A rental firm hires lifting gear to sheet-metal shops and needs a crane-hung vacuum lifter for loading laser cutters. One person with a workshop crane must pick a single metal or plastic sheet off a stack, steer it and lay it on the machine. The sheets may be oily, dusty or sagging. Customers change every week, so the lifter will be knocked, badly set and plugged into unfamiliar supplies. Setting it for another sheet must need no tools, and neither must changing a worn sealing lip.

The operator stands outside the edge of the widest sheet, with the controls at hand. One accidental movement must not drop the load, and neither may the emergency stop. The lifter works indoors and must comply with EN 13155. The firm and its partners take 200 a year.

| Need | Target or limit |
|---|---|
| Rated load | 800 kg |
| Sheets | 1,500 × 750 to 3,000 × 1,500 mm |
| Holding force | at least twice the load on every gripping point, however the lifter is set |
| Structure | twice the load without lasting bend, three times without breaking |
| Slope of a sagging sheet | up to 10° |
| Time to grip | 12 s at most |
| Mains failure | alarm at once and for 8 h; load held for 5 min |
| Supply | 400 V, IEC 60309 plug, 16 A, 3P+N+E |
| Crane connection | 50 mm webbing sling or 4.75 t bow shackle |
| Sling's seat to sheet | 950 mm at most |
| Own mass | 150 kg at most |
| Longest dimension | 2.9 m at most |
| Hang | within 2° of level, empty and loaded |
| Force on the handle | 500 N |

---

**Where to hold a three-metre sheet**

800 kg is 7,848 N. Four cups would each have to hold 2 × 1,962 N, which at -72 kPa takes an effective diameter of 263 mm, and a thin sheet would sag between them. Eight cups carry 981 N each. I choose a 240 mm lip and estimate its effective diameter at 210 mm: 72 kPa × 0.0346 m² = 2,490 N.

The cups must spread for the large sheet and close up for the small one. A rectangular frame with two long rails would do it, but each crossarm would need two clamps and would jam when pulled askew. I take one beam with four arms sliding along it and two cups sliding on each arm. Outermost, the cup centres span 2,374 × 890 mm, so a 3,000 × 1,500 sheet overhangs by about 310 mm all round. Closed up, the cups cover 1,284 × 536 mm.

**The beam, which is also the tank**

With the arms right out, each side plate of the central box is a support 232 mm from the middle. The load bends the beam with 1,962 N × (955 + 715) mm = 3.3 kN m, and the steelwork adds 0.25. An 80 × 80 × 5 tube in S355 takes this at 106 MPa, or about 120 MPa at the drain hole. At twice the load the drain section sees 230 MPa. A 60 × 60 × 5 tube would reach about 390 MPa there even without a hole, which is past yield.

The lifter needs a vacuum reserve. A separate tank costs mass and room, so two bulkheads welded inside the beam close off 11.7 L. The ports sit in the side walls, on the neutral axis, in welded bosses. The drain is tapped straight into the bottom wall, so that water runs out completely.

The arms are 50 × 50 × 3 in S235. A cup right out puts 981 N at 400 mm from the sleeve's edge: 392 N m, 50 MPa.

**Slides that cannot drop anything**

Each arm hangs under a slice of 90 mm tube that wraps the beam, and each cup hangs from a slice of 60 × 120 tube that wraps the arm. Clamps on open hooks would be lighter, but a loose one could fall. Here a loose knob only lets the part slide, up to a stop screw. A star knob at 3 N m presses with about 1.5 kN on its M10 stud. With friction of 0.15 on two faces this holds 450 N, while a loaded arm at 2° pulls with 68 N. Play is 2 mm, so the tubes must have no inside weld bead. The slides run paint on paint. They will wear bare and can then rust; whether the firm takes that or wants another finish has still to be asked.

**Sharing the load**

On a stiff plate eight rigid stems would not share. Three cups alone would take 2,616 N each, more than they hold. So each 16 mm stem runs in a sintered bush between two springs: a die spring of 42 N/mm above the slider's floor and a coil spring of 19 N/mm below. Together they give 61 N/mm, so 1 mm of height error shifts only 61 N. The rated load draws the stems 18 mm out, and the nut meets its boss at 22 mm, or 1,220 N. The lower spring also cushions the landing and levels the cup.

The stem ends in a 30 mm ball between cup and steel bell, free to tilt 12°. Three M6 screws from below release the whole cup. The nitrile seal stretches into a groove and comes off by hand.

**Box, lug and handle**

Two 6 mm side plates, a lug and a floor are welded into a box, and the beam passes through the plates just under the floor. The beam rests on the lower edges of the plates' windows. Blocks under it stop the box from sliding along it, and four screws take up the play. The lug is one 10 mm S355 plate right across the box. If the 89 mm strip under its slot took all the bending, it would see 9.1 kN × 458 mm / 4 = 1.04 kN m, or 79 MPa. The slot is 60 mm wide, its edges rounded to spare a sling. The lug stands 12 mm toward the handle to offset the handle's weight.

The grip bar lies 915 mm from the beam, 153 mm outside the widest sheet when that is centred under the lug. At 500 N, shared by both grips, each 30 × 30 × 2 rail in S355 takes 250 N × 770 mm = 193 N m, 103 MPa. The rails push into sockets and come off with four screws.

**Vacuum and alarm**

An ejector would need compressed air, and only mains is promised. I buy an oil-free twin piston pump of 370 W, 100 L/min and -86 kPa that restarts under vacuum. Gripping first shares the reservoir's -77 kPa with the cups' estimated 6.1 L, which leaves -51 kPa. The pump then needs 17.8 L / 1.67 L/s × ln(35/14) = 10 s to -72 kPa.

A check valve sits in the beam's port, so the pump hoses can be torn off without losing vacuum. A hand slide valve at the grip bar vents the cups only, and a sprung pin blocks it: pull, then push. The stop button, for the other hand, opens the pump's contactor and vents nothing.

One vacuum switch keeps the reservoir between -75 and -79 kPa. The other lights a green lamp when the cups are beyond -72 kPa and otherwise works the sounder. Switch and sounder draw 1 W, or 0.083 A, so a 4.5 Ah battery feeds them for about 54 h. A switch on the manifold connects it only under vacuum, so a parked lifter stays charged.

The arms' tubes run to the manifold with no valve between. A ball valve on each arm would serve smaller sheets, but opened while its cups are off the sheet it would let air in and could drop the load. All eight cups fit on the smallest sheet, so only still smaller ones are given up. The outer arms' tubes hang in loops long enough for the slides' travel. The inner ones are coiled under the box.

**Making 200 a year**

At this volume the frame is sawn tube and laser-cut plate, MIG-welded and powder-coated, with no press tools. Covers, floor and brackets are cut and folded. The cup parts come to 1,600 a year, which pays for a gravity die for the bases and a compression mould for the seals. Stems, nuts and bells are turned. Guide bosses are bored after welding, because the heat would spoil a finished seat.

Beam, box, arms, sliders, handle and manifold are welded and coated first. Each slider then gets its bush, springs, stem, pinned nut and cup. Two sliders and their stop screws go onto each arm, then the arms onto the beam's ends, and the beam's stop screws last. Pump, switchgear, covers and handle go on before the arms do. The panel cover draws back 150 mm with everything connected.

**Check against the brief**

- Rated load, 800 kg: met by the cups when set evenly about the hook, 8 × 2,490 N = 19.9 kN against 7.8 kN; the structure is to be tested, as below.
- Sheets: met, by the spans above.
- Single sheets off a stack, oily or dusty: not shown. A 10 micron filter catches the dust, but nothing in the model parts sheets that oil holds together. A way to peel them must be worked out before release, and the grip on oily sheets tested.
- Twice the load on every cup: to be tested with an even setting. A sheet centred under the lug sits 12 mm off the cups' centre, so the worst cup takes 981 × (1 + 12/148) = 1,060 N, a factor of 2.3. Under a long stiff plate the beam's bending can add about 100 N to an inner cup. A 230 mm lip, at 2,260 N, would then be just under 2; the 240 mm lip has 2,490 / 1,160 = 2.1, which a pull test must bear out. **Missed** with both left arms right out and both right arms right in: 1,600 N or more on one cup, a factor of 1.56 at best. If the cups on one side of the beam are also right in and those on the other side right out, the springs alone put about 2,000 N on one cup. Its nut then lands, it takes still more of a stiff plate, and it may let go. Only instruction and marking guard against this. It is the design's main weakness. The two outer arms must be coupled, likewise the two inner arms and the two sliders on each arm, so that each pair moves only in mirror image; how is to be worked out, within the 20 kg left. The model below has neither these couplings nor the hose guards named further down, and can't be released until both are in.
- Structure: beam, arms and lug pass by calculation. At three times the load the beam is at about 75% of its plastic moment, the arms see 150 MPa against a yield of 235, and the lug 237 MPa against 355. The slider's floor is only estimated, so the whole is to be tested.
- Slope: met, 12°.
- Time to grip: 10 s calculated; to be tested.
- Mains failure: alarm met, at once and for 54 h. Five minutes' hold is to be tested. Falling from -75 to -60 kPa allows 17.8 L × 15/101 = 2.6 L of leakage, or 0.5 L/min.
- One accidental movement: met at the release valve, which takes two actions, and at the stop button. **Missed** elsewhere: tearing a hose on the cups' side of the check valve lets air in and can drop the load. The hoses and filter between reservoir and cups need steel guards that let the arms and sliders slide and the cups tilt, to be tested by snagging.
- Supply and crane connection: met, by a 400 V, 16 A, 3P+N+E inlet and a 60 mm slot, which takes the 50 mm sling or the shackle's 22 mm pin.
- Sling's seat to sheet: met, 825 mm with the stems drawn out.
- Mass: 130 kg estimated, without the couplings and hose guards, which must share the 20 kg left; to be weighed.
- Longest dimension: met, 2,614 mm over the outer cups.
- Hang: estimated at 1.4° empty and 0.6° loaded, without the couplings and hose guards. Guards along the handle tip the empty lifter further; to be tested with all of them on. **Missed** empty with both left arms right out and both right arms right in: the crossarms alone, 4.3 kg each, shift the centre of mass by 4.3 × 1,330 / 130 = 44 mm, or about 5° at 0.5 m below the hook. The couplings must rule this out too.
- Handle: met with both hands, 103 MPa. With all 500 N on one grip the nearer rail could take 575 N and reach 238 MPa. That is about the yield point of S235, so the rails are S355, which leaves a third in hand; to be tested.
- Seal and settings without tools: met; twelve star knobs free the slides, and the seal's tongue stretches by 7%, from 174 to 186 mm, to pass the rim.
- Operator outside the widest sheet: met, by 915 - 762 = 153 mm.
- EN 13155: to be tested, and open until the uneven setting and these leaks are guarded against.

design.py (build123d, millimetres) builds the pieces and their assembly, and ends with product, the parts list, where each made piece names the folder of its shop programs. Its other words: bodies: what moves as one, the first standing still; joins: how the copies of a body hold; joints: a tree, each at 0 in the pose drawn; stops: copies that meet at the end of a range; springs: their two ends; cables: drawn only; order: each copy with the way it comes from, and how far; show: about six seconds of the product at work; stands: false if it is held, hung or bolted down; mounted: what a wall, door or bench holds; carries: the load of its use; yearly: how many are made in a year; spec: the ratings, loads, sizes and flows of such a product; drives: what moves each axis; tools: tool points with their payload. Part 1 of 3:

FILE: design.py
"""Crane-hung vacuum sheet lifter: 800 kg on eight cups, 400 V pump, battery-backed alarm."""

import math
from collections import namedtuple

from build123d import *


RIGHT, LEFT, FAR, NEAR, UP, DOWN = (1, 0, 0), (-1, 0, 0), (0, 1, 0), (0, -1, 0), (0, 0, 1), (0, 0, -1)
SIDES = (-1, 1)
ON_BASE = (Align.CENTER, Align.CENTER, Align.MIN)
Tube = namedtuple("Tube", "w h wall r length")
Drilled = namedtuple("Drilled", "at along d depth finish", defaults=[None])  # finish: "tap", "ream" or a plain hole
Spring = namedtuple("Spring", "wire outer coils free fitted")
DieSpring = namedtuple("DieSpring", "outer bore free rate fitted")
WeldNut = namedtuple("WeldNut", "flats height hole collar")
Module = namedtuple("Module", "x w h depth poles")

PORT, PORT_PITCH, PORT_THREAD = 13.16, 1.337, 8  # G1/4 to ISO 228, on every port
MAIN_TUBE, CUP_TUBE, SENSE_TUBE = 12, 10, 6
BOSS_D, BOSS_L, BOSS_PLAY, BOSS_WELD = 20, 10, 0.1, 2  # a port in a tube's wall is a boss, its chamfer filled with weld and dressed flush
CLEAR = {3: 3.4, 4: 4.5, 6: 6.6, 8: 9, 10: 11}
CLINCH_HOLE = 5.4

# The load, and the crane's sling
SHEET, SHEET_X = (2300, 1200, 5), -40
LIP_Z = SHEET[2]
SLING_W, SLING_T, SLING_R, SLING_H = 46, 3, 14, 210

# Beam and crossarms. Sleeves, sliders and handle sockets are cut from tube without an inside bead, 2 wider than what slides in them.
BEAM = Tube(80, 80, 5, 8, 2500)  # S355: with the arms right out, 800 kg bend it to 106 MPa, under a third of yield
SLEEVE = Tube(90, 90, 4, 8, 60)
ARM = Tube(50, 50, 3, 5, 1000)
ARM_Z = 225
BEAM_Z = ARM_Z + ARM.h / 2 + SLEEVE.h / 2
BEAM_TOP = BEAM_Z + BEAM.h / 2
ARM_X = (-1060, -320, 460, 975)  # where the arms are set
CUP_Y = (420, 410, 395, 395)  # where each arm's two sliders are set
BEAM_STOP_X, ARM_STOP_Y, STOP_HEAD = 1222, 480, 10
STOP_SCREW_L = 16  # it stands out past its lock nut's insert
INNER_STOP_Y, STOP_BLOCK = 115, (16, 10, 10)  # under the arms for the sliders, and under the beam each side of the box
BULKHEAD_X, BULKHEAD_T, BULKHEAD_GAP = 1198, 5, 0.6  # they close the beam as the reservoir
PUMP_PORT_X, SENSE_PORT_X, FILTER_PORT_X = 105, 150, 186  # in the side walls, on the neutral axis
TEE_X, TEE_DROP, TEE_SCREW_Y, TEE_LEG = 14, 9, 12, 28
TIE_Y = (125, 295)
KNOB_D, KNOB_STUD = 40, 25
WELD_NUT = {10: WeldNut(17, 8, 12.5, 1.15), 8: WeldNut(14, 6.5, 10.5, 0.9), 6: WeldNut(11, 5, 8, 0.75)}  # DIN 929: its collar centres it in the hole
LOCK_NUT = {6: (10, 5.2, 7), 4: (7, 3.2, 5), 3: (5.5, 2.4, 4)}  # ISO 10511: across flats, hexagon, height

# Slider, stem and springs
SLIDER = Tube(60, 120, 4, 8, 60)
SLIDER_DROP = (SLIDER.h - SLIDER.w) / 2
SLIDER_BOTTOM = ARM_Z - SLIDER_DROP - SLIDER.h / 2
KEEPER_D, KEEPER_Y, KEEPER_PLAY, SPACER_D, SPACER_L = 4, 24.5, 1, 7, 51.5  # each cross bolt springs the slider's walls onto a spacer, which keeps them off the arm
KEEPER_DROP = ARM.h / 2 + KEEPER_PLAY + SPACER_D / 2
GUIDE_D, GUIDE_PLAY, GUIDE_PILOT, GUIDE_FLANGE_D, GUIDE_FLANGE = 25, 0.1, SLIDER.wall, 40, 4  # the boss: piloted in the slider's floor, its flange welded under it
BUSH_D, BUSH_BORE, BUSH_L, BUSH_PRESS, GUIDE_LIP, GUIDE_THROAT = 20, 16, 25, 0.04, 3, 17  # ISO 2795 bush in an H7 seat, pressed up to the lip
GUIDE_L, SEAT_Z = GUIDE_LIP + BUSH_L, SLIDER_BOTTOM + GUIDE_PILOT
STEM_D, STEM_THREAD, STEM_PITCH, STEM_TIP_D, STEM_TIP = BUSH_BORE - 0.1, 12, 1.75, 9, 5
STEM_UP, STEM_DOWN = 4, 22
STEM_TOP = ARM_Z - ARM.h / 2 - STEM_UP
NUT_D, NUT_FLANGE_D, NUT_FLANGE, NUT_FLATS, NUT_SLOT_W, NUT_SLOT = 19.5, 39, 5, 36, 3, 4
NUT_H = STEM_TOP - STEM_DOWN - SEAT_Z
PIN_D, PIN_L, PIN_DROP = 2, 24, 2  # ISO 8752, through the stem's tip and a slot of its nut; it clears the slot's floor with the nut a quarter turn off the shoulder
RELIEF_D, RELIEF_W = 9.4, 3
BALL_D, BALL_PLAY, BALL_Z, TILT = 30, 0.2, 52, 12
KEY, KEY_DEPTH, KEY_PILOT, KEY_PILOT_DEPTH = 6, 7, 6.2, 9  # a straight key in the ball turns the stem while a spanner holds its nut

# Cup
CUP_D, LIP_T, LIP_W = 240, 2, 4
LIP_PRESS, SEAL_STRETCH, TONGUE_SQUEEZE = 1.5, 1.8, 0.4  # the seal as moulded: 2% under the rim, its tongue 13% over the groove
RIM_D, RIM_Z0, RIM_Z1, RIM_LEAD = 186, 8, 24, 1.5
GROOVE_D, GROOVE_Z0, GROOVE_Z1 = 178, 13, 19
DOME_D, DOME_Z, DOME_FOOT_Z, DOME_WALL, DOME_ROOF, DOME_R = 134, 46, 27, 7, 10, 4
HUB_D, HUB_Z, RIBS, RIB_T, RIB_FILLET, WEB_Z, DRAFT = 74, 24, 6, 6, 1.5, 19, 3
SPIGOT_D, SPIGOT_Z, SPIGOT_PLAY, GREASE_D, GREASE_Z = 42, 51.5, 0.1, 14, 34
BELL_D, BELL_FLANGE_Z, BELL_TOP_D, BELL_Z = 72, 62, 42, 76
BELL_SCREW_R, BELL_THREAD, SPOT_D, SPOT_Z, WASHER_D, WASHER_T = 28, 10, 12, HUB_Z + 1.5, 11, 1  # three screws from inside the cup, on sealing washers
CUP_PORT_R, CUP_PORT_TURN = 48, 20
# Both springs press over the whole travel, 61 N/mm together. As drawn they carry the lifter; 800 kg draw the stems 18 out, and a nut meets its boss only at 1220 N.
UPPER_SPRING = DieSpring(40, 20, 60, 42, STEM_TOP - NUT_FLANGE - SEAT_Z)  # JIS B 5012, lightest series, worked to half its length; it stands on the slider's floor
LOWER_SPRING = Spring(4, 35, 4.5, 74, SLIDER_BOTTOM - GUIDE_FLANGE - LIP_Z - BELL_Z)

# Box
BOX_X, BOX_Y, BOX_TOP, BOX_BOTTOM = 232, 190, 700, 335
SIDE_T, SIDE_FOOT_Y, SIDE_FOOT_Z, SIDE_NECK_R, BEAM_PLAY = 6, 115, 220, 60, 2
INSIDE_X = BOX_X - SIDE_T
LUG_T, LUG_TOP, LUG_HALF, LUG_VALLEY, SLOT_W, SLOT_TOP = 10, 848, 74, 704, 60, 812
LUG_Y = 12  # toward the handle, so that the lifter hangs within 1.5 degrees of level, empty and loaded
LUG_BOTTOM, TENON_Z, TENON_H, TENON_PLAY = 615, 660, 40, 0.8
SLOT_ROUND, JIG_X, JIG_Z, JIG_HOLE = 3, 120, 670, 7.5  # the round spares the sling; two holes hold the lug while it is cut
EAR_X, EAR_Z, EAR_TOP, EAR_HOLE = 213, 742, 761, 16
FLOOR_T, FLOOR_Z, FLOOR_Y, FLOOR_LIP = 3, 345, 188, 22
CLAMP_W, CLAMP_L, CLAMP_H, CLAMP_GAP, CLAMP_SCREW_Y = 20, 70, 16, 2, 20
COVER_T, COVER_HOLE, FLANGE_W, FLANGE_MITRE, LUG_FLANGE = 1.5, 5.5, 22, 5, 16
SEAL_T, SEAL_GAP, SEAL_W, SEAL_INSET, LUG_SEAL_W = 3, 2, 19, 2, 12  # foam tape, squeezed by a third, seals the covers to side plates and lug and takes up the weldment's tolerance
COVER_X, FLANGE_BOTTOM = INSIDE_X - SEAL_GAP, FLOOR_Z + 5
ROOF_EDGE = {side: LUG_Y + side * (LUG_T / 2 + SEAL_GAP) for side in SIDES}
COVER_SCREWS = {side: [*[(LUG_Y + side * y, BOX_TOP - 12) for y in (46, 149)], *[(side * (BOX_Y - 12), z) for z in (620, 372)]] for side in SIDES}  # y, z
CLIP_AT, CLIP_T, CLIP_LOOP = [(-INSIDE_X, y, 568) for y in (-33, -138)], 1, (9, 0, 3)  # two screws in the fan side hold clips for an earth lead
FAN_Z, FAN_SIZE, FAN_DEPTH, FAN_HOLES, FAN_BORE, GUARD_SIZE, GUARD_T, GUARD_SEAT = 462, 120, 38, 105, 115, 134, 10, 5  # holes of a 120 fan
VENT_Y, VENT_Z = -85, 590  # the air leaves through a second guard
INLET_AT, INLET_HOLES, INLET_BORE = (168, 92, BOX_TOP), 60, 50  # IEC 60309, 16 A, 3P+N+E
PLATE_AT, PLATE_SIZE = (-153, 151, BOX_TOP), (116, 68, 1)
LEVER_VALVE_AT, LEVER_VALVE_HOLES = (8, -BOX_Y, 482), (56, 48)
LEVER_LABEL = ((5, 28), (-34, 16))
LEVER_BASE, LEVER_COVER, LEVER_PIVOT, LEVER_DROOP, LEVER_SWING = (76, 68, 28), (84, 82, 27), (-6, -28, 45), 11, 35
FRONT_GLAND_AT, GLAND_HOLE = (141, -BOX_Y, 619), 20.5
FRONT_GROMMET_AT, GROMMET_HOLE = (68, -BOX_Y, 500), 18
FRONT_EARTH_AT = LEVER_VALVE_AT

# Operator's panel
GAUGE_AT, GAUGE_BORE, GAUGE_SCREW_R = (0, BOX_Y, 625), 64, 37.5  # EN 837, size 63 with front flange
LAMP_AT, SOUNDER_AT, DEVICE_HOLE = (-85, BOX_Y, 625), (85, BOX_Y, 625), 22.5  # IEC 60947-5-1 holes
SENSOR_AT, SENSOR_CUT = ((150, BOX_Y, 625), (-150, BOX_Y, 625)), 36  # reservoir, cups
SWITCH_AT, SWITCH_BORE, SWITCH_HOLES = (-60, BOX_Y, 530), 46, 48
PANEL_GLAND_AT, PANEL_EARTH_AT, STOP_CABLE = (175, BOX_Y, 520), (125, BOX_Y, 420), 6

# Inside the box
MOUNT_H, PUMP_SHAFT_Z, PUMP_HEAD_X, PUMP_PORT_Z, PUMP_FEET = 20, 60, 128, 161, (140, 132)
PUMP_AT = (-48, -100, FLOOR_Z + MOUNT_H)
CHECK_L = 45
STRAP_T, STRAP_W, STRAP_FOOT, STRAP_SCREW_Y, TRAY_LIP = 1.5, 25, 26, 63, 30
BATTERY_AT, BATTERY = (170, -105, FLOOR_Z + STRAP_T), (70, 90, 101)
PAD_T, PAD_L, PAD_GAP = 4, 70, 3  # foam, squeezed by a quarter, takes up the battery's tolerance on five sides
TRAY_HALF, STRAP_HALF, STRAP_H = BATTERY[0] / 2 + PAD_GAP, BATTERY[1] / 2 + PAD_GAP, BATTERY[2] + PAD_GAP
BOARD_X, BOARD_Y, BOARD_W, BOARD_H, BOARD_T, BOARD_FOOT, BOARD_SCREW = -17, 20, 306, 165, 2, 36, (110, 24)
RAIL_Z, RAIL_L, RAIL_SCREW_X, RAIL_W, RAIL_H = 450, 302, 125, 35, 7.5  # EN 60715 top-hat rail
BREAKER, CONTACTOR, CHARGER = Module(-130, 54, 82, 68, 3), Module(-75, 45, 78, 82, 4), Module(-25, 40, 90, 100, 4)
RELAY, TERMINALS, FUSE = Module(10, 16, 80, 65, 2), Module(49, 54, 60, 58, 9), Module(81, 8, 62, 56, 1)
SUPPLY_RELAY, MONITOR = RELAY._replace(x=94), Module(112, 18, 90, 65, 2)
END_CLAMP, END_CLAMP_X = Module(0, 8, 46, 34, 0), (-161, 125)
FLOOR_EARTH_AT = (165, 112, FLOOR_Z - FLOOR_T)
MANIFOLD, MANIFOLD_Y, MANIFOLD_Z = Tube(40, 40, 4, 6, 400), 150, 285
MANIFOLD_END_T, MANIFOLD_END_W, MANIFOLD_EAR, MANIFOLD_SCREW_X = 3, 48, 32, 183
BRANCH_X, MANIFOLD_SENSE_X = (-150, -60, 60, 150), (-150, 20)
GRIP_SWITCH_X, GRIP_SWITCH_L, LEAD_BEND = 105, 42, 20
FITTING_L, ELBOW_RISE, ELBOW_LEG = 23, 17, 28

# The filter hangs outside on the vent side, where its bowl is seen and unscrewed
FILTER_WALL, FILTER_PORT, FILTER_SCREW_Y, FILTER_Z = 38, 35, 18, 520
FILTER_LINE_Y = BEAM.w / 2 + ELBOW_RISE
FILTER_AT, SIDE_GROMMET_AT = (BOX_X + FILTER_WALL, FILTER_LINE_Y + ELBOW_RISE + FILTER_PORT, FILTER_Z), (BOX_X, FILTER_LINE_Y, FILTER_Z)

# Handle
HANDLE_Z = 593
SOCKET, SOCKET_SCREW_Y, SOCKET_SCREW_L = Tube(40, 40, 4, 6, 145), (20, 125), 45  # the screws pass the rail's outer wall and clamp its inner wall to the socket
RAIL = Tube(30, 30, 2, 3, 950)
SOCKET_X, RAIL_X = BOX_X + SOCKET.w / 2, BOX_X + SOCKET.wall + RAIL.w / 2
CROSS, CROSS_Y = RAIL._replace(length=2 * RAIL_X - RAIL.w), 575
BAR_D, BAR_WALL, BAR_L, BAR_Y, BAR_HOLE, GRIP_L, GRIP_BORE = 22, 2, 760, 915, 22.25, 105, 21.3

# Controls at the grip bar: the slide valve by one hand, the stop button by the other
CONTROLS_Y = BAR_Y - 55
SLIDE_VALVE_AT, SLIDE_VALVE_L, SLIDE_VALVE_HEX, SLIDE_VALVE_STROKE = (-120, CONTROLS_Y, HANDLE_Z), 80, 9, 10
BRACKET_T, BRACKET_W, BRACKET_BACK = 3, 44, 22  # it stands above and below the valve's sleeve, as a guard
BRACKET_PLAY, BRACKET_STUD_HOLE, BRACKET_HEX_HOLE = 1, 13.5, 23  # the valve is screwed to the left ear; the right ear stands clear of it, round the other fitting's hexagon
LOCK_PIN_D, LOCK_STROKE, LOCK_THREAD, LOCK_HEX, LOCK_PLAY = 6, 7, 16, 6, 0.5  # a sprung pin stands in the sleeve's way: release takes a pull and a push
SLEEVE_END = SLIDE_VALVE_L / 2 - SLIDE_VALVE_HEX
LOCK_X = SLIDE_VALVE_STROKE - SLEEVE_END - LOCK_PLAY - LOCK_PIN_D / 2
STOP_BOX, STOP_BOX_SCREW, STOP_BOX_GLAND, STOP_PLATE_T = (68, 68, 48), 24, (15, -52, 14), 3
STOP_BOX_AT = (RAIL_X - (RAIL.w + STOP_BOX[0]) / 2 - 4, CONTROLS_Y, HANDLE_Z - RAIL.h / 2)


def grid(a, b):
    """The corners of a rectangle about the origin."""
    return [(i * a / 2, j * b / 2) for i in SIDES for j in SIDES]


def polar(r, count, start=0):
    return [(r * math.cos(math.radians(start + 360 * k / count)), r * math.sin(math.radians(start + 360 * k / count))) for k in range(count)]


BEAM_PORTS = [
    Drilled((PUMP_PORT_X, -BEAM.w / 2, 0), FAR, BOSS_D, BEAM.wall), *[Drilled((x, BEAM.w / 2, 0), NEAR, BOSS_D, BEAM.wall) for x in (SENSE_PORT_X, FILTER_PORT_X)]]
DRAIN = Drilled((0, 0, -BEAM.h / 2), UP, PORT, BEAM.wall, "tap")  # tapped in the wall itself, so that nothing stands above the reservoir's floor
BEAM_HOLES = [*[Drilled((s * BEAM_STOP_X, 0, BEAM.h / 2), DOWN, CLEAR[6], BEAM.wall) for s in SIDES], *BEAM_PORTS, DRAIN]
BOSS_THREAD = Drilled((0, 0, 0), DOWN, PORT, BOSS_L, "tap")
SLEEVE_HOLES = [Drilled((0, SLEEVE.w / 2, 0), NEAR, WELD_NUT[10].hole, SLEEVE.wall)]
ARM_HOLES = [
    *[Drilled((0, s * ARM_STOP_Y, ARM.h / 2), DOWN, CLEAR[6], ARM.wall) for s in SIDES],
    *[Drilled((0, s * TEE_SCREW_Y, -ARM.h / 2), UP, 3, ARM.wall, "tap") for s in SIDES]]
SLIDER_HOLES = [
    Drilled((SLIDER.w / 2, 0, SLIDER_DROP), LEFT, WELD_NUT[10].hole, SLIDER.wall),
    *[Drilled((SLIDER.w / 2, s * KEEPER_Y, SLIDER_DROP - KEEPER_DROP), LEFT, CLEAR[KEEPER_D], SLIDER.wall) for s in SIDES],
    *[Drilled((-SLIDER.w / 2, s * KEEPER_Y, SLIDER_DROP - KEEPER_DROP), RIGHT, KEEPER_D, SLIDER.wall, "tap") for s in SIDES],
    Drilled((0, 0, -SLIDER.h / 2), UP, GUIDE_D, SLIDER.wall)]
CLAMP_HOLES = [Drilled((0, s * CLAMP_SCREW_Y, CLAMP_H / 2), DOWN, 8, CLAMP_H, "tap") for s in SIDES]
SOCKET_HOLES = [Drilled((SOCKET.w / 2, y - SOCKET.length / 2, 0), LEFT, WELD_NUT[8].hole, SOCKET.wall) for y in SOCKET_SCREW_Y]
RAIL_HOLES = [Drilled((RAIL.w / 2, BAR_Y - RAIL.length / 2, 0), LEFT, BAR_HOLE, RAIL.w), *[Drilled((RAIL.w / 2, y - RAIL.length / 2, 0), LEFT, CLEAR[8], RAIL.wall) for y in SOCKET_SCREW_Y]]
CROSS_HOLES = [Drilled((0, 0, -CROSS.h / 2), UP, 4, CROSS.wall)]  # vents the tube while it is welded shut
MANIFOLD_HOLES = [
    *[Drilled((x, MANIFOLD.w / 2, 0), NEAR, BOSS_D, MANIFOLD.wall) for x in (*BRANCH_X, 0)],
    *[Drilled((x, 0, MANIFOLD.h / 2), DOWN, BOSS_D, MANIFOLD.wall) for x in MANIFOLD_SENSE_X],
    Drilled((GRIP_SWITCH_X, -MANIFOLD.w / 2, 0), FAR, BOSS_D, MANIFOLD.wall)]
MANIFOLD_RISE = FLOOR_Z - FLOOR_T - MANIFOLD_Z
MOUNT_XY = [(PUMP_AT[0] + x, PUMP_AT[1] + y) for x, y in grid(*PUMP_FEET)]
STRAP_XY = [(BATTERY_AT[0], BATTERY_AT[1] + s * STRAP_SCREW_Y) for s in SIDES]
BOARD_XY = [(BOARD_X + s * BOARD_SCREW[0], BOARD_Y + BOARD_SCREW[1]) for s in SIDES]
EAR_XY = [(s * MANIFOLD_SCREW_X, MANIFOLD_Y) for s in SIDES]
FLOOR_XY = MOUNT_XY + STRAP_XY + BOARD_XY
SMALL_GROMMET_XY = [
    *[(x, MANIFOLD_Y) for x in MANIFOLD_SENSE_X], (SENSE_PORT_X, BEAM.w / 2 + FITTING_L + LEAD_BEND), (GRIP_SWITCH_X, MANIFOLD_Y - MANIFOLD.w / 2 - GRIP_SWITCH_L - LEAD_BEND)]
MAIN_GROMMET_XY = [(PUMP_PORT_X, -BEAM.w / 2 - CHECK_L - ELBOW_RISE), (FILTER_PORT_X, FILTER_LINE_Y)]
VENT_HOLES = [Drilled((VENT_Y + y, VENT_Z + z, SIDE_T), DOWN, 4, SIDE_T, "tap") for y, z in grid(FAN_HOLES, FAN_HOLES)]
BELL_SCREW_XY = polar(BELL_SCREW_R, 3, 60)
BELL_HOLES = [Drilled((x, y, DOME_Z), UP, 6, BELL_THREAD, "tap") for x, y in BELL_SCREW_XY]
BASE_SCREW_HOLES = [Drilled((x, y, HUB_Z), UP, CLEAR[6], DOME_Z - HUB_Z) for x, y in BELL_SCREW_XY]
BASE_SPOT_FACES = [Drilled((x, y, HUB_Z), UP, SPOT_D, SPOT_Z - HUB_Z) for x, y in BELL_SCREW_XY]
BASE_PORT = Drilled((CUP_PORT_R, 0, DOME_Z), DOWN, PORT, DOME_ROOF, "tap")
INLET_SCREWS = [(INLET_AT[0] + x, INLET_AT[1] + y, BOX_TOP) for x, y in grid(INLET_HOLES, INLET_HOLES)]
GAUGE_SCREWS = [(GAUGE_AT[0] + x, BOX_Y, GAUGE_AT[2] + z) for x, z in polar(GAUGE_SCREW_R, 3, 90)]
SWITCH_SCREWS = [(SWITCH_AT[0] + x, BOX_Y, SWITCH_AT[2] + z) for x, z in grid(SWITCH_HOLES, SWITCH_HOLES)]
LEVER_VALVE_SCREWS = [(LEVER_VALVE_AT[0] + x, -BOX_Y, LEVER_VALVE_AT[2] + z) for x, z in grid(*LEVER_VALVE_HOLES)]


# ---------------------------------------------------------------- drawing helpers

def at(point, z=UP, x=None):
    """A place whose z points along z; x is the product's X unless that is taken."""
    return Location(Plane(point, x_dir=x or (FAR if abs(z[0]) == 1 else RIGHT), z_dir=z))


def step(point, way, length):
    return tuple(p + w * length for p, w in zip(point, way))


def against(way):
    return tuple(-w for w in way)


def outline(points, plane=Plane.XY):
    """A face through corners (u, v) or (u, v, radius)."""
    corners, runs = [Vector(p[0], p[1]) for p in points], []
    for k, (point, corner) in enumerate(zip(points, corners)):
        r = point[2] if len(point) > 2 else 0
        a, b = ((corners[(k + s) % len(corners)] - corner).normalized() for s in SIDES)
        half = math.radians(a.get_angle(b)) / 2
        runs.append([corner + a * r / math.tan(half), corner + (a + b).normalized() * (r / math.sin(half) - r), corner + b * r / math.tan(half)] if r else [corner])
    edges = [Edge.make_three_point_arc(*run) for run in runs if len(run) == 3]
    edges += [Edge.make_line(p[-1], q[0]) for p, q in zip(runs, runs[1:] + runs[:1]) if (p[-1] - q[0]).length > 1e-6]
    return plane * Face(Wire.combine(edges)[0])


def mirrored(half):
    """The corners of a symmetric outline, from those of its right half."""
    return [*half, *[(-p[0], *p[1:]) for p in reversed(half)]]


def folded(points, t, plane):
    """The section of a sheet folded at right angles, inside radius t; the metal lies left of the points."""
    line = [Vector(*p) for p in points]
    lefts = [Vector(a.Y - b.Y, b.X - a.X).normalized() * t for a, b in zip(line, line[1:])]
    one, other = [points[0]], [tuple(line[0] + lefts[0])[:2]]
    for p, before, after in zip(line[1:], lefts, lefts[1:]):
        turns_left, q = before.cross(after).Z > 0, p + before + after
        one.append((p.X, p.Y, 2 * t if turns_left else t))
        other.append((q.X, q.Y, t if turns_left else 2 * t))
    return outline([*one, points[-1], tuple(line[-1] + lefts[-1])[:2], *reversed(other)], plane)


def tube_section(tube, plane):
    with BuildSketch(plane) as section:
        RectangleRounded(tube.w, tube.h, tube.r)
        RectangleRounded(tube.w - 2 * tube.wall, tube.h - 2 * tube.wall, tube.r - tube.wall, mode=Mode.SUBTRACT)
    return section.sketch


def post(points, way, d, height, mode=Mode.ADD):
    with Locations(*[at(p, way) for p in points]):
        Cylinder(d / 2, height, align=ON_BASE, mode=mode)


def bore(points, way, d, depth):
    post(points, way, d, depth, Mode.SUBTRACT)


def drill(holes):
    for hole in holes:
        bore([hole.at], hole.along, hole.d, hole.depth)


def block(xs, ys, zs, r=0, mode=Mode.ADD):
    """A box between limits, its upright edges rounded to r."""
    extrude(outline([(xs[0], ys[0], r), (xs[1], ys[0], r), (xs[1], ys[1], r), (xs[0], ys[1], r)], Plane.XY.offset(zs[0])), zs[1] - zs[0], dir=UP, mode=mode)


def slab(w, h, z0, z1, r=0, mode=Mode.ADD):
    block((-w / 2, w / 2), (-h / 2, h / 2), (z0, z1), r, mode)


def hexagon(flats, z0, z1, mode=Mode.ADD):
    extrude(outline(polar(flats / math.sqrt(3), 6), Plane.XY.offset(z0)), z1 - z0, dir=UP, mode=mode)


def turned(profile, mode=Mode.ADD):
    """Revolves (radius, z) corners about Z."""
    revolve(outline(profile, Plane.XZ), Axis.Z, mode=mode)


def sawn(tube, plane, holes=()):
    with BuildPart() as part:
        extrude(tube_section(tube, plane), tube.length / 2, both=True)
        drill(holes)
    return part.part


# ---------------------------------------------------------------- beam, arms, sliders

def make_beam():
    return sawn(BEAM, Plane.YZ, BEAM_HOLES)


def make_bulkhead():
    size = BEAM.w - 2 * (BEAM.wall + BULKHEAD_GAP)
    with BuildPart() as part:
        slab(size, size, 0, BULKHEAD_T, BEAM.r - BEAM.wall + 1)
    return part.part


def make_port_boss():
    with BuildPart() as part:
        post([(0, 0, 0)], DOWN, BOSS_D - BOSS_PLAY, BOSS_L)
        chamfer(part.edges().sort_by(Axis.Z)[-1], BOSS_WELD)
        drill([BOSS_THREAD])
    return part.part


def make_stop_block():
    with BuildPart() as part:
        Box(*STOP_BLOCK)
    return part.part


def make_sleeve():
    return sawn(SLEEVE, Plane.YZ, SLEEVE_HOLES)


def make_crossarm():
    return sawn(ARM, Plane.XZ, ARM_HOLES)


def make_slider():
    return sawn(SLIDER, Plane.XZ, SLIDER_HOLES)


def make_guide_boss():
    """Its origin is in its top, flush with the slider's floor, which the nut meets at the end of the stem's travel."""
    throat, seat, pilot, flange, body = GUIDE_THROAT / 2, BUSH_D / 2, (GUIDE_D - GUIDE_PLAY) / 2, GUIDE_FLANGE_D / 2, GUIDE_D / 2
    under = -GUIDE_PILOT - GUIDE_FLANGE
    with BuildPart() as part:
        turned([(throat, 0), (pilot - 0.3, 0), (pilot, -0.3), (pilot, -GUIDE_PILOT), (flange, -GUIDE_PILOT), (flange, under), (body, under), (body, 1 - GUIDE_L), (body - 1, -GUIDE_L),
                (seat + 0.5, -GUIDE_L), (seat, 0.5 - GUIDE_L), (seat, -GUIDE_LIP), (throat, -GUIDE_LIP)])
    return part.part


def make_guide_bush():
    with BuildPart() as part:
        post([(0, 0, 0)], DOWN, BUSH_D + BUSH_PRESS, BUSH_L)
        bore([(0, 0, 0)], DOWN, BUSH_BORE, BUSH_L)
        chamfer(part.edges().filter_by(GeomType.CIRCLE), 0.5)
    return part.part


STEM_L = STEM_TOP - LIP_Z - BALL_Z  # from the ball's centre
NECK_START = math.sqrt(BALL_D ** 2 - STEM_D ** 2) / 2
NECK_FILLET = 2
PIN_HOLE = Drilled((0, -STEM_TIP_D / 2, STEM_L - PIN_DROP), FAR, PIN_D, STEM_TIP_D)


def make_stem():
    rod, thread, tip, shoulder, pole = STEM_D / 2, STEM_THREAD / 2, STEM_TIP_D / 2, STEM_L - NUT_H, -BALL_D / 2
    with BuildPart() as part:
        Sphere(BALL_D / 2)
        turned([(0, 0), (rod, 0), (rod, shoulder - 0.5), (rod - 0.5, shoulder), (RELIEF_D / 2, shoulder), (RELIEF_D / 2, shoulder + RELIEF_W), (thread, shoulder + RELIEF_W),
                (thread, STEM_L - STEM_TIP - thread + tip), (tip, STEM_L - STEM_TIP), (tip, STEM_L - 0.5), (tip - 0.5, STEM_L), (0, STEM_L)])
        fillet([e for e in part.edges().filter_by(GeomType.CIRCLE) if abs(e.arc_center.Z - NECK_START) < 0.01], NECK_FILLET)
        bore([(0, 0, pole)], UP, KEY_PILOT, KEY_PILOT_DEPTH)
        hexagon(KEY, pole, pole + KEY_DEPTH, Mode.SUBTRACT)
        drill([PIN_HOLE])
    return part.part


def make_stem_nut():
    """A castle nut: its flange holds the upper spring, its body guides that spring and is the stem's stop."""
    thread, body, flange = STEM_THREAD / 2, NUT_D / 2, NUT_FLANGE_D / 2
    with BuildPart() as part:
        turned([(thread, -NUT_H), (body - 0.3, -NUT_H), (body, 0.3 - NUT_H), (body, -NUT_FLANGE), (flange, -NUT_FLANGE), (flange, 0), (thread, 0)])
        with Locations(*[(s * NUT_FLATS, 0, 0) for s in SIDES]):
            Box(NUT_FLATS, NUT_FLANGE_D, 2 * NUT_FLANGE, mode=Mode.SUBTRACT)
        with PolarLocations(0, 2, 0, 180):
            Box(NUT_FLANGE_D, NUT_SLOT_W, 2 * NUT_SLOT, mode=Mode.SUBTRACT)
    return part.part


def ring(outer, inner, length):
    with BuildPart() as part:
        post([(0, 0, 0)], UP, outer, length)
        bore([(0, 0, 0)], UP, inner, length)
    return part.part


def make_upper_spring():
    return ring(UPPER_SPRING.outer, UPPER_SPRING.bore, UPPER_SPRING.fitted)


def make_lower_spring():
    return ring(LOWER_SPRING.outer, LOWER_SPRING.outer - 2 * LOWER_SPRING.wire, LOWER_SPRING.fitted)


def make_spacer():
    return ring(SPACER_D, KEEPER_D + 0.3, SPACER_L)


def make_stem_pin():
    return ring(PIN_D, 0.6 * PIN_D, PIN_L)


# ---------------------------------------------------------------- cup, drawn with its lip at z = 0

SOCKET_R = (BALL_D + BALL_PLAY) / 2


def bell_mouth(z):
    """The radius of the cone that the stem's neck meets at full tilt."""
    return STEM_D / 2 / math.cos(math.radians(TILT)) + (z - BALL_Z) * math.tan(math.radians(TILT))


BELL_THROAT = 11  # clears the neck's fillet
BELL_THROAT_Z = BALL_Z + (BELL_THROAT - bell_mouth(BALL_Z)) / math.tan(math.radians(TILT))


def make_swivel_bell():
    outer, top, recess = BELL_D / 2, BELL_TOP_D / 2, (SPIGOT_D + SPIGOT_PLAY) / 2
    with BuildPart() as part:
        turned([(recess + 0.5, DOME_Z), (outer, DOME_Z), (outer, BELL_FLANGE_Z - 2), (outer - 2, BELL_FLANGE_Z), (top + 1, BELL_FLANGE_Z),
                (top, BELL_Z - 2), (top - 2, BELL_Z), (bell_mouth(BELL_Z), BELL_Z), (BELL_THROAT, BELL_THROAT_Z), (BELL_THROAT, BALL_Z),
                (recess, BALL_Z), (recess, DOME_Z + 0.5)])
        with Locations((0, 0, BALL_Z)):
            Sphere(SOCKET_R, mode=Mode.SUBTRACT)
        drill(BELL_HOLES)
    return part.part


def base_casting(outside):
    """The cup base inside the given outer profile: hollow under its dome, with ribs that also keep thin sheet from dishing."""
    lean = math.tan(math.radians(DRAFT))
    roof, wall, hub, rim = DOME_Z - DOME_ROOF, DOME_D / 2 - DOME_WALL, HUB_D / 2, GROOVE_D / 2 - 6
    with BuildPart() as part:
        turned([(0, HUB_Z), (hub, HUB_Z, 3), (hub + (roof - HUB_Z) * lean, roof, 3), (wall - (roof - WEB_Z) * lean, roof, 3), (wall, WEB_Z, 4),
                (rim, WEB_Z, 2), (rim + 1, outside[0][1]), *outside])
        rib = outline(mirrored([(RIB_T / 2 - 0.5, RIM_Z0 + 2), (RIB_T / 2 - 0.5 + (roof - RIM_Z0) * lean, roof + 2)]), Plane.YZ.offset(hub - 10))
        side = outline([(hub - 10, HUB_Z + 1), (hub - 4, RIM_Z0 + 2), (rim + 3, RIM_Z0 + 2), (rim + 3, WEB_Z + 2), (wall + 2, WEB_Z + 2), (wall + 1, roof + 2), (hub - 10, roof + 2)], Plane.XZ)
        with PolarLocations(0, RIBS, 180 / RIBS):
            add(Solid.extrude(rib, (RIM_D / 2, 0, 0)) & Solid.extrude(side.moved(Pos(0, -RIB_T, 0)), (0, 2 * RIB_T, 0)))
        fillet(part.edges(Select.NEW), RIB_FILLET)
    return part.part


def make_cup_base():
    rim, groove, spigot = RIM_D / 2, GROOVE_D / 2, SPIGOT_D / 2
    with BuildPart() as part:
        add(base_casting([(rim - RIM_LEAD, RIM_Z0), (rim, RIM_Z0 + RIM_LEAD), (rim, GROOVE_Z0), (groove, GROOVE_Z0), (groove, GROOVE_Z1), (rim, GROOVE_Z1), (rim, RIM_Z1),
                          (DOME_D / 2, DOME_FOOT_Z, DOME_R), (DOME_D / 2, DOME_Z, DOME_R), (spigot, DOME_Z), (spigot, SPIGOT_Z - 1), (spigot - 1, SPIGOT_Z), (0, SPIGOT_Z)]))
        with Locations((0, 0, BALL_Z)):
            Sphere(SOCKET_R, mode=Mode.SUBTRACT)
        bore([(0, 0, GREASE_Z)], UP, GREASE_D, BALL_Z - GREASE_Z)
        drill([*BASE_SCREW_HOLES, *BASE_SPOT_FACES, BASE_PORT])
    return part.part


def make_cup_seal():
    lip, rim, low, high = CUP_D / 2, RIM_D / 2, GROOVE_Z0 - TONGUE_SQUEEZE, GROOVE_Z1 + TONGUE_SQUEEZE
    seat, tongue = rim - SEAL_STRETCH, GROOVE_D / 2 - SEAL_STRETCH
    with BuildPart() as part:
        turned([(lip - LIP_W, -LIP_PRESS), (lip, -LIP_PRESS), (lip, LIP_T), (rim + 11, 15, 8), (rim + 7, RIM_Z1, 3), (seat, RIM_Z1), (seat, high), (tongue, high),
                (tongue, low), (seat, low), (seat, RIM_Z0 - 2), (rim + 6, RIM_Z0 - 2, 2), (rim + 10, RIM_Z0, 3)])
    return part.part


# ---------------------------------------------------------------- box, drawn at its heights in the product

def side_plate():
    """What both side plates share, seen from +X: x is the product's y, y its z."""
    with BuildPart() as part:
        extrude(outline(mirrored([(SIDE_FOOT_Y, SIDE_FOOT_Z, 8), (SIDE_FOOT_Y, BOX_BOTTOM, SIDE_NECK_R), (BOX_Y, BOX_BOTTOM, 3), (BOX_Y, BOX_TOP, 3)])), SIDE_T, dir=UP)
        with BuildSketch():
            with Locations((0, BEAM_Z + BEAM_PLAY / 2)):
                RectangleRounded(BEAM.w + BEAM_PLAY, BEAM.h + BEAM_PLAY, BEAM.r - 2)
            with Locations((LUG_Y, TENON_Z)):
                Rectangle(LUG_T + TENON_PLAY, TENON_H + TENON_PLAY)
            with Locations(*COVER_SCREWS[-1], *COVER_SCREWS[1]):
                Circle(COVER_HOLE / 2)
        extrude(amount=SIDE_T, mode=Mode.SUBTRACT)
    return part.part


def make_fan_side():
    with BuildPart() as part:
        add(side_plate())
        bore([(0, FAN_Z, 0)], UP, FAN_BORE, SIDE_T)
        bore([(x, FAN_Z + y, 0) for x, y in grid(FAN_HOLES, FAN_HOLES)], UP, 5, SIDE_T)
        bore([(y, z, 0) for x, y, z in CLIP_AT], UP, 5, SIDE_T)
    return part.part


def vent_blank():
    with BuildPart() as part:
        add(side_plate())
        bore([(VENT_Y, VENT_Z, 0)], UP, FAN_BORE, SIDE_T)
        bore([(FILTER_AT[1] + s * FILTER_SCREW_Y, FILTER_Z, 0) for s in SIDES], UP, CLEAR[6], SIDE_T)
        bore([(FILTER_LINE_Y, FILTER_Z, 0)], UP, GROMMET_HOLE, SIDE_T)
    return part.part


def make_vent_side():
    with BuildPart() as part:
        add(vent_blank())
        drill(VENT_HOLES)
    return part.part


def lug_blank():
    low, high, shoulder, ear = TENON_Z - TENON_H / 2, TENON_Z + TENON_H / 2, BOX_TOP + TENON_PLAY, 2 * EAR_X - BOX_X
    with BuildPart() as part:
        extrude(outline(mirrored([(INSIDE_X, LUG_BOTTOM), (INSIDE_X, low), (BOX_X, low), (BOX_X, high), (INSIDE_X, high), (INSIDE_X, shoulder), (BOX_X, shoulder),
                                  (BOX_X, EAR_TOP, 17), (ear + 2, EAR_TOP, 17), (ear - 5, LUG_VALLEY, 42), (LUG_HALF, LUG_VALLEY, 38), (LUG_HALF, LUG_TOP, LUG_HALF)])), LUG_T, dir=UP)
        with BuildSketch():
            with Locations((0, (LUG_VALLEY + SLOT_TOP) / 2)):
                SlotOverall(SLOT_TOP - LUG_VALLEY, SLOT_W, rotation=90)  # takes a 50 webbing sling or a 4.75 t bow shackle, 71 long inside
            with Locations(*[(s * EAR_X, EAR_Z) for s in SIDES]):
                Circle(EAR_HOLE / 2)
            with Locations(*[(s * JIG_X, JIG_Z) for s in SIDES]):
                Circle(JIG_HOLE / 2)
        extrude(amount=LUG_T, mode=Mode.SUBTRACT)
    return part.part


def make_lug():
    with BuildPart() as part:
        add(lug_blank())
        fillet([e for face in part.faces().filter_by(Plane.XY) for e in face.inner_wires().sort_by(SortBy.LENGTH)[-1].edges()], SLOT_ROUND)
    return part.part


def make_floor():
    with BuildPart() as part:
        extrude(folded([(FLOOR_Y, -FLOOR_LIP), (FLOOR_Y, 0), (-FLOOR_Y, 0), (-FLOOR_Y, -FLOOR_LIP)], FLOOR_T, Plane.YZ), INSIDE_X, both=True)
        bore([(x, y, 0) for x, y in SMALL_GROMMET_XY + MAIN_GROMMET_XY], DOWN, GROMMET_HOLE, FLOOR_T)
        bore([(x, y, 0) for x, y in FLOOR_XY], DOWN, WELD_NUT[6].hole, FLOOR_T)
        bore([(x, y, 0) for x, y in EAR_XY], DOWN, CLEAR[6], FLOOR_T)
        bore([(*FLOOR_EARTH_AT[:2], 0)], DOWN, 4, FLOOR_T)
    return part.part


def make_clamp_block():
    with BuildPart() as part:
        Box(CLAMP_W, CLAMP_L, CLAMP_H)
        drill(CLAMP_HOLES)
    return part.part


def cover(side):
    """Half the roof and one face (side -1 near, 1 far), with a flange against the lug and four that the side plates are screwed to."""
    t, bend, edge = COVER_T, 2 * COVER_T, ROOF_EDGE[side]
    corner = [(side * BOX_Y, BOX_BOTTOM), (side * BOX_Y, BOX_TOP), (edge, BOX_TOP), (edge, BOX_TOP - LUG_FLANGE)][::side]
    with BuildPart() as part:
        extrude(folded(corner, t, Plane.YZ), COVER_X - bend, both=True)
        for s in SIDES:
            roof = [(s * COVER_X, BOX_TOP - FLANGE_W), (s * COVER_X, BOX_TOP), (s * (COVER_X - 2 * bend), BOX_TOP)][::s]
            extrude(folded(roof, t, Plane.XZ.offset(-edge - side * FLANGE_MITRE)), BOX_Y - side * edge - 2 * FLANGE_MITRE, dir=(0, side, 0))
            face = [(s * COVER_X, side * (BOX_Y - FLANGE_W)), (s * COVER_X, side * BOX_Y), (s * (COVER_X - 2 * bend), side * BOX_Y)][::s * side]
            extrude(folded(face, t, Plane.XY.offset(FLANGE_BOTTOM)), BOX_TOP - FLANGE_BOTTOM - FLANGE_MITRE, dir=UP)
        near, far = bend + 0.5, FLANGE_W + 3  # the corners are welded shut and dressed before coating; they are drawn as folded
        mitre = [(FLANGE_MITRE, near), (far + FLANGE_MITRE - near, far), (far, far + FLANGE_MITRE - near), (near, FLANGE_MITRE), (near, near)]
        extrude(outline([(side * (BOX_Y - a), BOX_TOP - b) for a, b in mitre], Plane.YZ), BOX_X, both=True, mode=Mode.SUBTRACT)
        for s in SIDES:
            bore([(s * COVER_X, y, z) for y, z in COVER_SCREWS[side]], (-s, 0, 0), CLINCH_HOLE, t)
    return part.part


def make_front_cover():
    with BuildPart() as part:
        add(cover(-1))
        for points, d in ((LEVER_VALVE_SCREWS, CLEAR[6]), ([FRONT_GLAND_AT], GLAND_HOLE), ([FRONT_GROMMET_AT], GROMMET_HOLE), ([FRONT_EARTH_AT], 4)):
            bore(points, FAR, d, COVER_T)
    return part.part


def make_panel_cover():
    with BuildPart() as part:
        add(cover(1))
        bore([INLET_AT], DOWN, INLET_BORE, COVER_T)
        bore(INLET_SCREWS, DOWN, CLINCH_HOLE, COVER_T)
        for points, d in (([GAUGE_AT], GAUGE_BORE), ([SWITCH_AT], SWITCH_BORE), ([LAMP_AT, SOUNDER_AT], DEVICE_HOLE),
                          ([PANEL_GLAND_AT], GLAND_HOLE), ([PANEL_EARTH_AT], 4), (GAUGE_SCREWS, CLEAR[3]), (SWITCH_SCREWS, CLINCH_HOLE)):
            bore(points, NEAR, d, COVER_T)
        with Locations(*SENSOR_AT):
            Box(SENSOR_CUT, 2 * COVER_T, SENSOR_CUT, mode=Mode.SUBTRACT)
    return part.part


def cover_seal(side):
    """Tape on a cover's side flanges, from the lug round the corner to the floor."""
    lug, outer, inner = LUG_Y + side * LUG_T / 2, SEAL_INSET, SEAL_INSET + SEAL_W
    with BuildPart() as part:
        extrude(outline([(lug, BOX_TOP - outer), (side * (BOX_Y - outer), BOX_TOP - outer), (side * (BOX_Y - outer), FLANGE_BOTTOM), (side * (BOX_Y - inner), FLANGE_BOTTOM),
                         (side * (BOX_Y - inner), BOX_TOP - inner), (lug, BOX_TOP - inner)], Plane.YZ), SEAL_T / 2, both=True)
        bore([(-SEAL_T / 2, y, z) for y, z in COVER_SCREWS[side]], RIGHT, CLEAR[4], SEAL_T)
    return part.part


def make_front_seal():
    return cover_seal(-1)


def make_panel_seal():
    return cover_seal(1)


def make_lug_seal():
    with BuildPart() as part:
        Box(2 * COVER_X, SEAL_T, LUG_SEAL_W)
    return part.part


def make_warning_plate():
    with BuildPart() as part:
        slab(*PLATE_SIZE[:2], 0, PLATE_SIZE[2], 3)
    return part.part


def make_mounting_plate():
    with BuildPart() as part:
        extrude(folded([(-BOARD_T, BOARD_H), (-BOARD_T, 0), (BOARD_FOOT, 0)], BOARD_T, Plane.YZ), BOARD_W / 2, both=True)
        bore([(s * BOARD_SCREW[0], BOARD_SCREW[1], 0) for s in SIDES], UP, CLEAR[6], BOARD_T)
        bore([(s * RAIL_SCREW_X, 0, RAIL_Z - FLOOR_Z) for s in SIDES], NEAR, CLINCH_HOLE, BOARD_T)
    return part.part


def make_battery_strap():
    half, top = STRAP_HALF, STRAP_H
    with BuildPart() as part:
        extrude(folded([(-half - STRAP_FOOT, 0), (-half, 0), (-half, top), (half, top), (half, 0), (half + STRAP_FOOT, 0)], STRAP_T, Plane.YZ), STRAP_W / 2, both=True)
        bore([(0, s * STRAP_SCREW_Y, 0) for s in SIDES], UP, CLEAR[6], STRAP_T)
    return part.part


def make_battery_tray():
    half = TRAY_HALF + STRAP_T
    with BuildPart() as part:
        extrude(folded([(-half, TRAY_LIP), (-half, 0), (half, 0), (half, TRAY_LIP)], STRAP_T, Plane.XZ), STRAP_HALF + STRAP_FOOT, both=True)
        bore([(0, s * STRAP_SCREW_Y, 0) for s in SIDES], UP, CLEAR[6], STRAP_T)
    return part.part


def make_manifold():
    return sawn(MANIFOLD, Plane.YZ, MANIFOLD_HOLES)


def make_manifold_end():
    t = MANIFOLD_END_T
    with BuildPart() as part:
        extrude(folded([(t, -MANIFOLD_END_W / 2), (t, MANIFOLD_RISE), (t - MANIFOLD_EAR, MANIFOLD_RISE)], t, Plane.XZ), MANIFOLD_END_W / 2, both=True)
        bore([(MANIFOLD_SCREW_X - MANIFOLD.length / 2, 0, MANIFOLD_RISE)], DOWN, WELD_NUT[6].hole, t)
    return part.part


# ---------------------------------------------------------------- handle

def make_handle_socket():
    return sawn(SOCKET, Plane.XZ, SOCKET_HOLES)


def make_handle_rail():
    return sawn(RAIL, Plane.XZ, RAIL_HOLES)


def make_cross_member():
    return sawn(CROSS, Plane.YZ, CROSS_HOLES)


def make_grip_bar():
    with BuildPart() as part:
        with BuildSketch(Plane.YZ):
            Circle(BAR_D / 2)
            Circle(BAR_D / 2 - BAR_WALL, mode=Mode.SUBTRACT)
        extrude(amount=BAR_L / 2, both=True)
    return part.part


def make_valve_bracket():
    """A U round the slide valve; its ears are notched for the grip bar."""
    half, back, bar = SLIDE_VALVE_L / 2 + BRACKET_T, -BRACKET_BACK - BRACKET_T, BAR_Y - CONTROLS_Y
    left, right = -half, half + BRACKET_PLAY
    with BuildPart() as part:
        extrude(folded([(left, bar), (left, back), (right, back), (right, bar)], BRACKET_T, Plane.XY), BRACKET_W / 2, both=True)
        fillet(part.edges().filter_by(Axis.X).group_by(Axis.Y)[-1], 8)
        bore([(left, 0, 0)], RIGHT, BRACKET_STUD_HOLE, BRACKET_T)
        bore([(right, 0, 0)], LEFT, BRACKET_HEX_HOLE, BRACKET_T)
        bore([(left, bar, 0)], RIGHT, BAR_D, right - left)
        bore([(LOCK_X, back, 0)], FAR, WELD_NUT[10].hole, BRACKET_T)
    return part.part


def make_stop_plate():
    """Under the stop box, lapped on the rail's underside."""
    w, h, _ = STOP_BOX
    with BuildPart() as part:
        block((-w / 2, RAIL_X + RAIL.w / 4 - STOP_BOX_AT[0]), (-h / 2, h / 2), (0, STOP_PLATE_T), 5)
        bore([(s * STOP_BOX_SCREW, 0, 0) for s in SIDES], UP, CLEAR[4], STOP_PLATE_T)
    return part.part


# ---------------------------------------------------------------- bought: fasteners

O = [(0, 0, 0)]


def make_cap_screw(d, length):
    head, key = {3: (5.5, 2.5), 4: (7, 3), 6: (10, 5), 8: (13, 6)}[d]
    with BuildPart() as part:
        turned([(0, -length), (d / 2 - 0.5, -length), (d / 2, 0.5 - length), (d / 2, 0), (head / 2, 0), (head / 2, 0.9 * d), (head / 2 - 0.1 * d, d), (0, d)])
        hexagon(key, 0.45 * d, d, Mode.SUBTRACT)
    return part.part


def make_button_screw(d, length):
    head, high, key = {4: (7.6, 2.2, 2.5), 6: (10.5, 3.3, 4)}[d]
    with BuildPart() as part:
        turned([(0, -length), (d / 2 - 0.5, -length), (d / 2, 0.5 - length), (d / 2, 0), (head / 2, 0), (head / 2, 0.15 * high), (0.38 * head, 0.8 * high, 0.3 * head), (0.2 * head, high), (0, high)])
        hexagon(key, 0.35 * high, high, Mode.SUBTRACT)
    return part.part


def make_clamp_bolt():
    with BuildPart() as part:
        hexagon(13, 0, 5.3)
        turned([(0, -20), (3.4, -20), (4, -19.4), (4, 0), (0, 0)])
    return part.part


def make_nut(d, flats, height):
    with BuildPart() as part:
        hexagon(flats, 0, height)
        bore(O, UP, d, height)
    return part.part


def make_weld_nut(d):
    nut = WELD_NUT[d]
    with BuildPart() as part:
        hexagon(nut.flats, 0, nut.height)
        post(O, DOWN, nut.hole - 0.1, nut.collar)
        bore([(0, 0, -nut.collar)], UP, d, nut.collar + nut.height)
    return part.part


def make_sealing_washer():
    return ring(WASHER_D, 6, WASHER_T)


def make_lock_nut(d):
    flats, low, high = LOCK_NUT[d]
    with BuildPart() as part:
        hexagon(flats, 0, low)
        turned([(0, low), (0.47 * flats, low), (0.4 * flats, high), (0, high)])
        bore(O, UP, d, high)
    return part.part


def make_clinch_nut():
    with BuildPart() as part:
        turned([(2, -0.9), (CLINCH_HOLE / 2, -0.9), (CLINCH_HOLE / 2, 0), (3.95, 0), (3.95, 2), (2, 2)])
    return part.part


def make_earth_stud():
    with BuildPart() as part:
        post(O, UP, 4, 12)
    return part.part


TOOTHED_T, RING_T, RING_BARREL_Z = 0.5, 0.8, 2.8

def make_toothed_washer():
    with BuildPart() as part:
        post(O, UP, 8, TOOTHED_T)
        bore(O, UP, 4.3, TOOTHED_T)
        with PolarLocations(4, 11):
            Box(2, 0.6, 4 * TOOTHED_T, mode=Mode.SUBTRACT)
    return part.part


def make_ring_terminal():
    with BuildPart() as part:
        post(O, UP, 8, RING_T)
        block((0, 8), (-2, 2), (0, RING_T))
        post([(7, 0, RING_BARREL_Z)], RIGHT, 5, 10)
        bore(O, UP, 4.3, RING_T)
        bore([(11, 0, RING_BARREL_Z)], RIGHT, 3.4, 6)
    return part.part


def make_cable_clip():
    x, _, z = CLIP_LOOP
    with BuildPart() as part:
        block((-5, x), (-5, 5), (0, CLIP_T))
        post([(x, -5, z)], FAR, 2 * z, 10)
        bore([(x, -5, z)], FAR, 3.2, 10)
        bore(O, UP, 4.3, CLIP_T)
    return part.part


def make_star_knob():
    """Its origin is at the stud's tip."""
    with BuildPart() as part:
        post([(0, 0, KNOB_STUD + 13)], UP, KNOB_D, 13)
        fillet(part.edges().filter_by(GeomType.CIRCLE), 3)
        bore([(x, y, KNOB_STUD) for x, y in polar(KNOB_D / 2 + 2, 7)], UP, 11, 30)
        turned([(0, 0), (4, 0), (5, 1), (5, KNOB_STUD), (9, KNOB_STUD), (10, KNOB_STUD + 14), (0, KNOB_STUD + 14)])
    return part.part


def make_tube_plug():
    with BuildPart() as part:
        slab(RAIL.w, RAIL.h, 0, 3, RAIL.r)
        slab(RAIL.w - 2 * RAIL.wall, RAIL.h - 2 * RAIL.wall, -12, 0, 2)
        slab(RAIL.w - 9, RAIL.h - 9, -12, 0, 2, Mode.SUBTRACT)
    return part.part


def make_grip():
    with BuildPart() as part:
        turned([(GRIP_BORE / 2, -GRIP_L), (18, -GRIP_L), (18, 4 - GRIP_L), (14.5, 8 - GRIP_L), (16, -GRIP_L / 2, 200), (14.5, 4, 3), (0, 4), (0, 0), (GRIP_BORE / 2, 0)])
    return part.part


# ---------------------------------------------------------------- bought: vacuum side

def spigot(flats, height, stud=PORT_THREAD):
    """A G1/4 stud under a hexagon."""
    post(O, DOWN, PORT, stud)
    hexagon(flats, 0, height)


def make_fitting(tube, stud=PORT_THREAD):
    with BuildPart() as part:
        spigot(19 if tube == MAIN_TUBE else 17, 8, stud)
        post(O, UP, tube + 6, FITTING_L - 3)
        post(O, UP, tube + 4, FITTING_L)
        bore([(0, 0, -stud)], UP, min(tube - 2, 9), FITTING_L)
        bore([(0, 0, 8)], UP, tube + 0.2, FITTING_L)
    return part.part


def make_elbow(tube):
    corner = (0, 0, ELBOW_RISE)
    with BuildPart() as part:
        spigot(17, 6)
        post(O, UP, 14, ELBOW_RISE)
        post([step(corner, LEFT, 8)], RIGHT, tube + 6, ELBOW_LEG + 5)
        post([corner], RIGHT, tube + 4, ELBOW_LEG)
        bore([(0, 0, -PORT_THREAD)], UP, 7, PORT_THREAD + ELBOW_RISE)
        bore([step(corner, LEFT, 4)], RIGHT, 8, ELBOW_LEG)
        bore([step(corner, RIGHT, 10)], RIGHT, tube + 0.2, ELBOW_LEG)
    return part.part


def make_tee():
    centre = (TEE_X, 0, -TEE_DROP)
    with BuildPart() as part:
        block((-5, TEE_X), (-TEE_SCREW_Y - 5, TEE_SCREW_Y + 5), (-TEE_DROP - 3, 0), 4)
        for way in (NEAR, FAR, RIGHT):
            post([centre], way, CUP_TUBE + 7, TEE_LEG - 3)
            post([centre], way, CUP_TUBE + 4, TEE_LEG)
        bore([step(centre, NEAR, TEE_LEG)], FAR, CUP_TUBE + 0.2, 2 * TEE_LEG)
        bore([centre], RIGHT, CUP_TUBE - 2, TEE_LEG)
        bore([step(centre, RIGHT, 10)], RIGHT, CUP_TUBE + 0.2, TEE_LEG)
        bore([(0, s * TEE_SCREW_Y, 0) for s in SIDES], DOWN, CLEAR[3], 2 * TEE_DROP)
    return part.part


def make_drain_plug():
    with BuildPart() as part:
        spigot(17, 6)
    return part.part


def make_check_valve():
    with BuildPart() as part:
        spigot(19, 10)
        post(O, UP, 20, CHECK_L - 5)
        hexagon(19, CHECK_L - 12, CHECK_L)
        bore([(0, 0, -PORT_THREAD)], UP, 8, CHECK_L + PORT_THREAD)
        bore([(0, 0, CHECK_L)], DOWN, PORT, 11)
    return part.part


def make_slide_valve():
    half = SLIDE_VALVE_L / 2
    with BuildPart() as part:
        post([(0, 0, -half)], UP, 18, SLIDE_VALVE_L)
        hexagon(22, -half, -SLEEVE_END)
        hexagon(22, SLEEVE_END, half)
        bore([(0, 0, -half)], UP, 9, SLIDE_VALVE_L)
        for s in SIDES:
            bore([(0, 0, s * half)], (0, 0, -s), PORT, 9)
    return part.part


def make_slide_valve_sleeve():
    low, top = SLIDE_VALVE_STROKE - SLEEVE_END, SLEEVE_END
    with BuildPart() as part:
        turned([(9.05, low), (16, low, 2), (16, low + 8), (14, low + 12), (14, top - 12), (16, top - 8), (16, top, 2), (9.05, top)])
    return part.part


def make_lock_body():
    with BuildPart() as part:
        hexagon(12, 0, LOCK_HEX)
        post(O, DOWN, 10, LOCK_THREAD)
        bore([(0, 0, LOCK_HEX)], DOWN, LOCK_PIN_D + 0.1, LOCK_HEX + LOCK_THREAD)
    return part.part


def make_lock_pin():
    pin, tip = LOCK_PIN_D / 2, -LOCK_THREAD - LOCK_STROKE
    with BuildPart() as part:
        turned([(0, tip), (pin - 0.5, tip), (pin, tip + 0.5), (pin, LOCK_HEX), (6, LOCK_HEX), (6, LOCK_HEX + 9, 3), (11, LOCK_HEX + 13), (11, LOCK_HEX + 19, 3), (0, LOCK_HEX + 19)])
    return part.part


LEVER_TOP_PORT, LEVER_SIDE_PORT = (-14, LEVER_BASE[1] / 2, 15), (LEVER_BASE[0] / 2, -12, 15)


def make_lever_valve():
    with BuildPart() as part:
        slab(*LEVER_BASE[:2], 0, LEVER_BASE[2], 4)
        bore([(x, y, 0) for x, y in grid(*LEVER_VALVE_HOLES)], UP, 6, 14)
        bore([LEVER_TOP_PORT], NEAR, PORT, 10)
        bore([LEVER_SIDE_PORT], LEFT, PORT, 10)
        bore([LEVER_TOP_PORT], NEAR, 8, LEVER_TOP_PORT[1] - LEVER_SIDE_PORT[1] + 5)
        bore([LEVER_SIDE_PORT], LEFT, 7, LEVER_SIDE_PORT[0] - LEVER_TOP_PORT[0])
        post([(0, -LEVER_BASE[1] / 2, LEVER_BASE[2] / 2)], NEAR, 14, 5)  # its sintered vent
    return part.part


def make_lever_valve_cover():
    w, h, depth = LEVER_COVER
    z0, (x, y, z) = LEVER_BASE[2], LEVER_PIVOT
    with BuildPart() as part:
        slab(w, h, z0, z0 + depth, 9)
        fillet(part.edges().group_by(Axis.Z)[-1], 6)
        bore([(a, b, z0 + 12) for a, b in grid(w - 14, h - 14)], UP, 11, depth)
        post([(a, b, z0 + 12) for a, b in grid(w - 14, h - 14)], UP, 7, 4)
        block(*LEVER_LABEL, (z0 + depth - 1, z0 + depth), 2, Mode.SUBTRACT)
        bore([(x - 5.6, y, z)], RIGHT, 16.2, 11.2)
        block((x - 5.6, x + 5.6), (y - 8, y + 11), (z, z0 + depth), mode=Mode.SUBTRACT)
    return part.part


def make_lever_valve_label():
    face = LEVER_BASE[2] + LEVER_COVER[2]
    with BuildPart() as part:
        block(*LEVER_LABEL, (face - 1, face), 2)
    return part.part


def make_lever():
    with BuildPart() as part:
        post([(-5.5, 0, 0)], RIGHT, 16, 11)
        post(O, UP, 10, 66)
    return part.part


def make_lever_tip():
    with BuildPart() as part:
        turned([(0, 66), (5, 66), (5, 60), (6.5, 60), (7, 82, 3), (0, 82)])
    return part.part
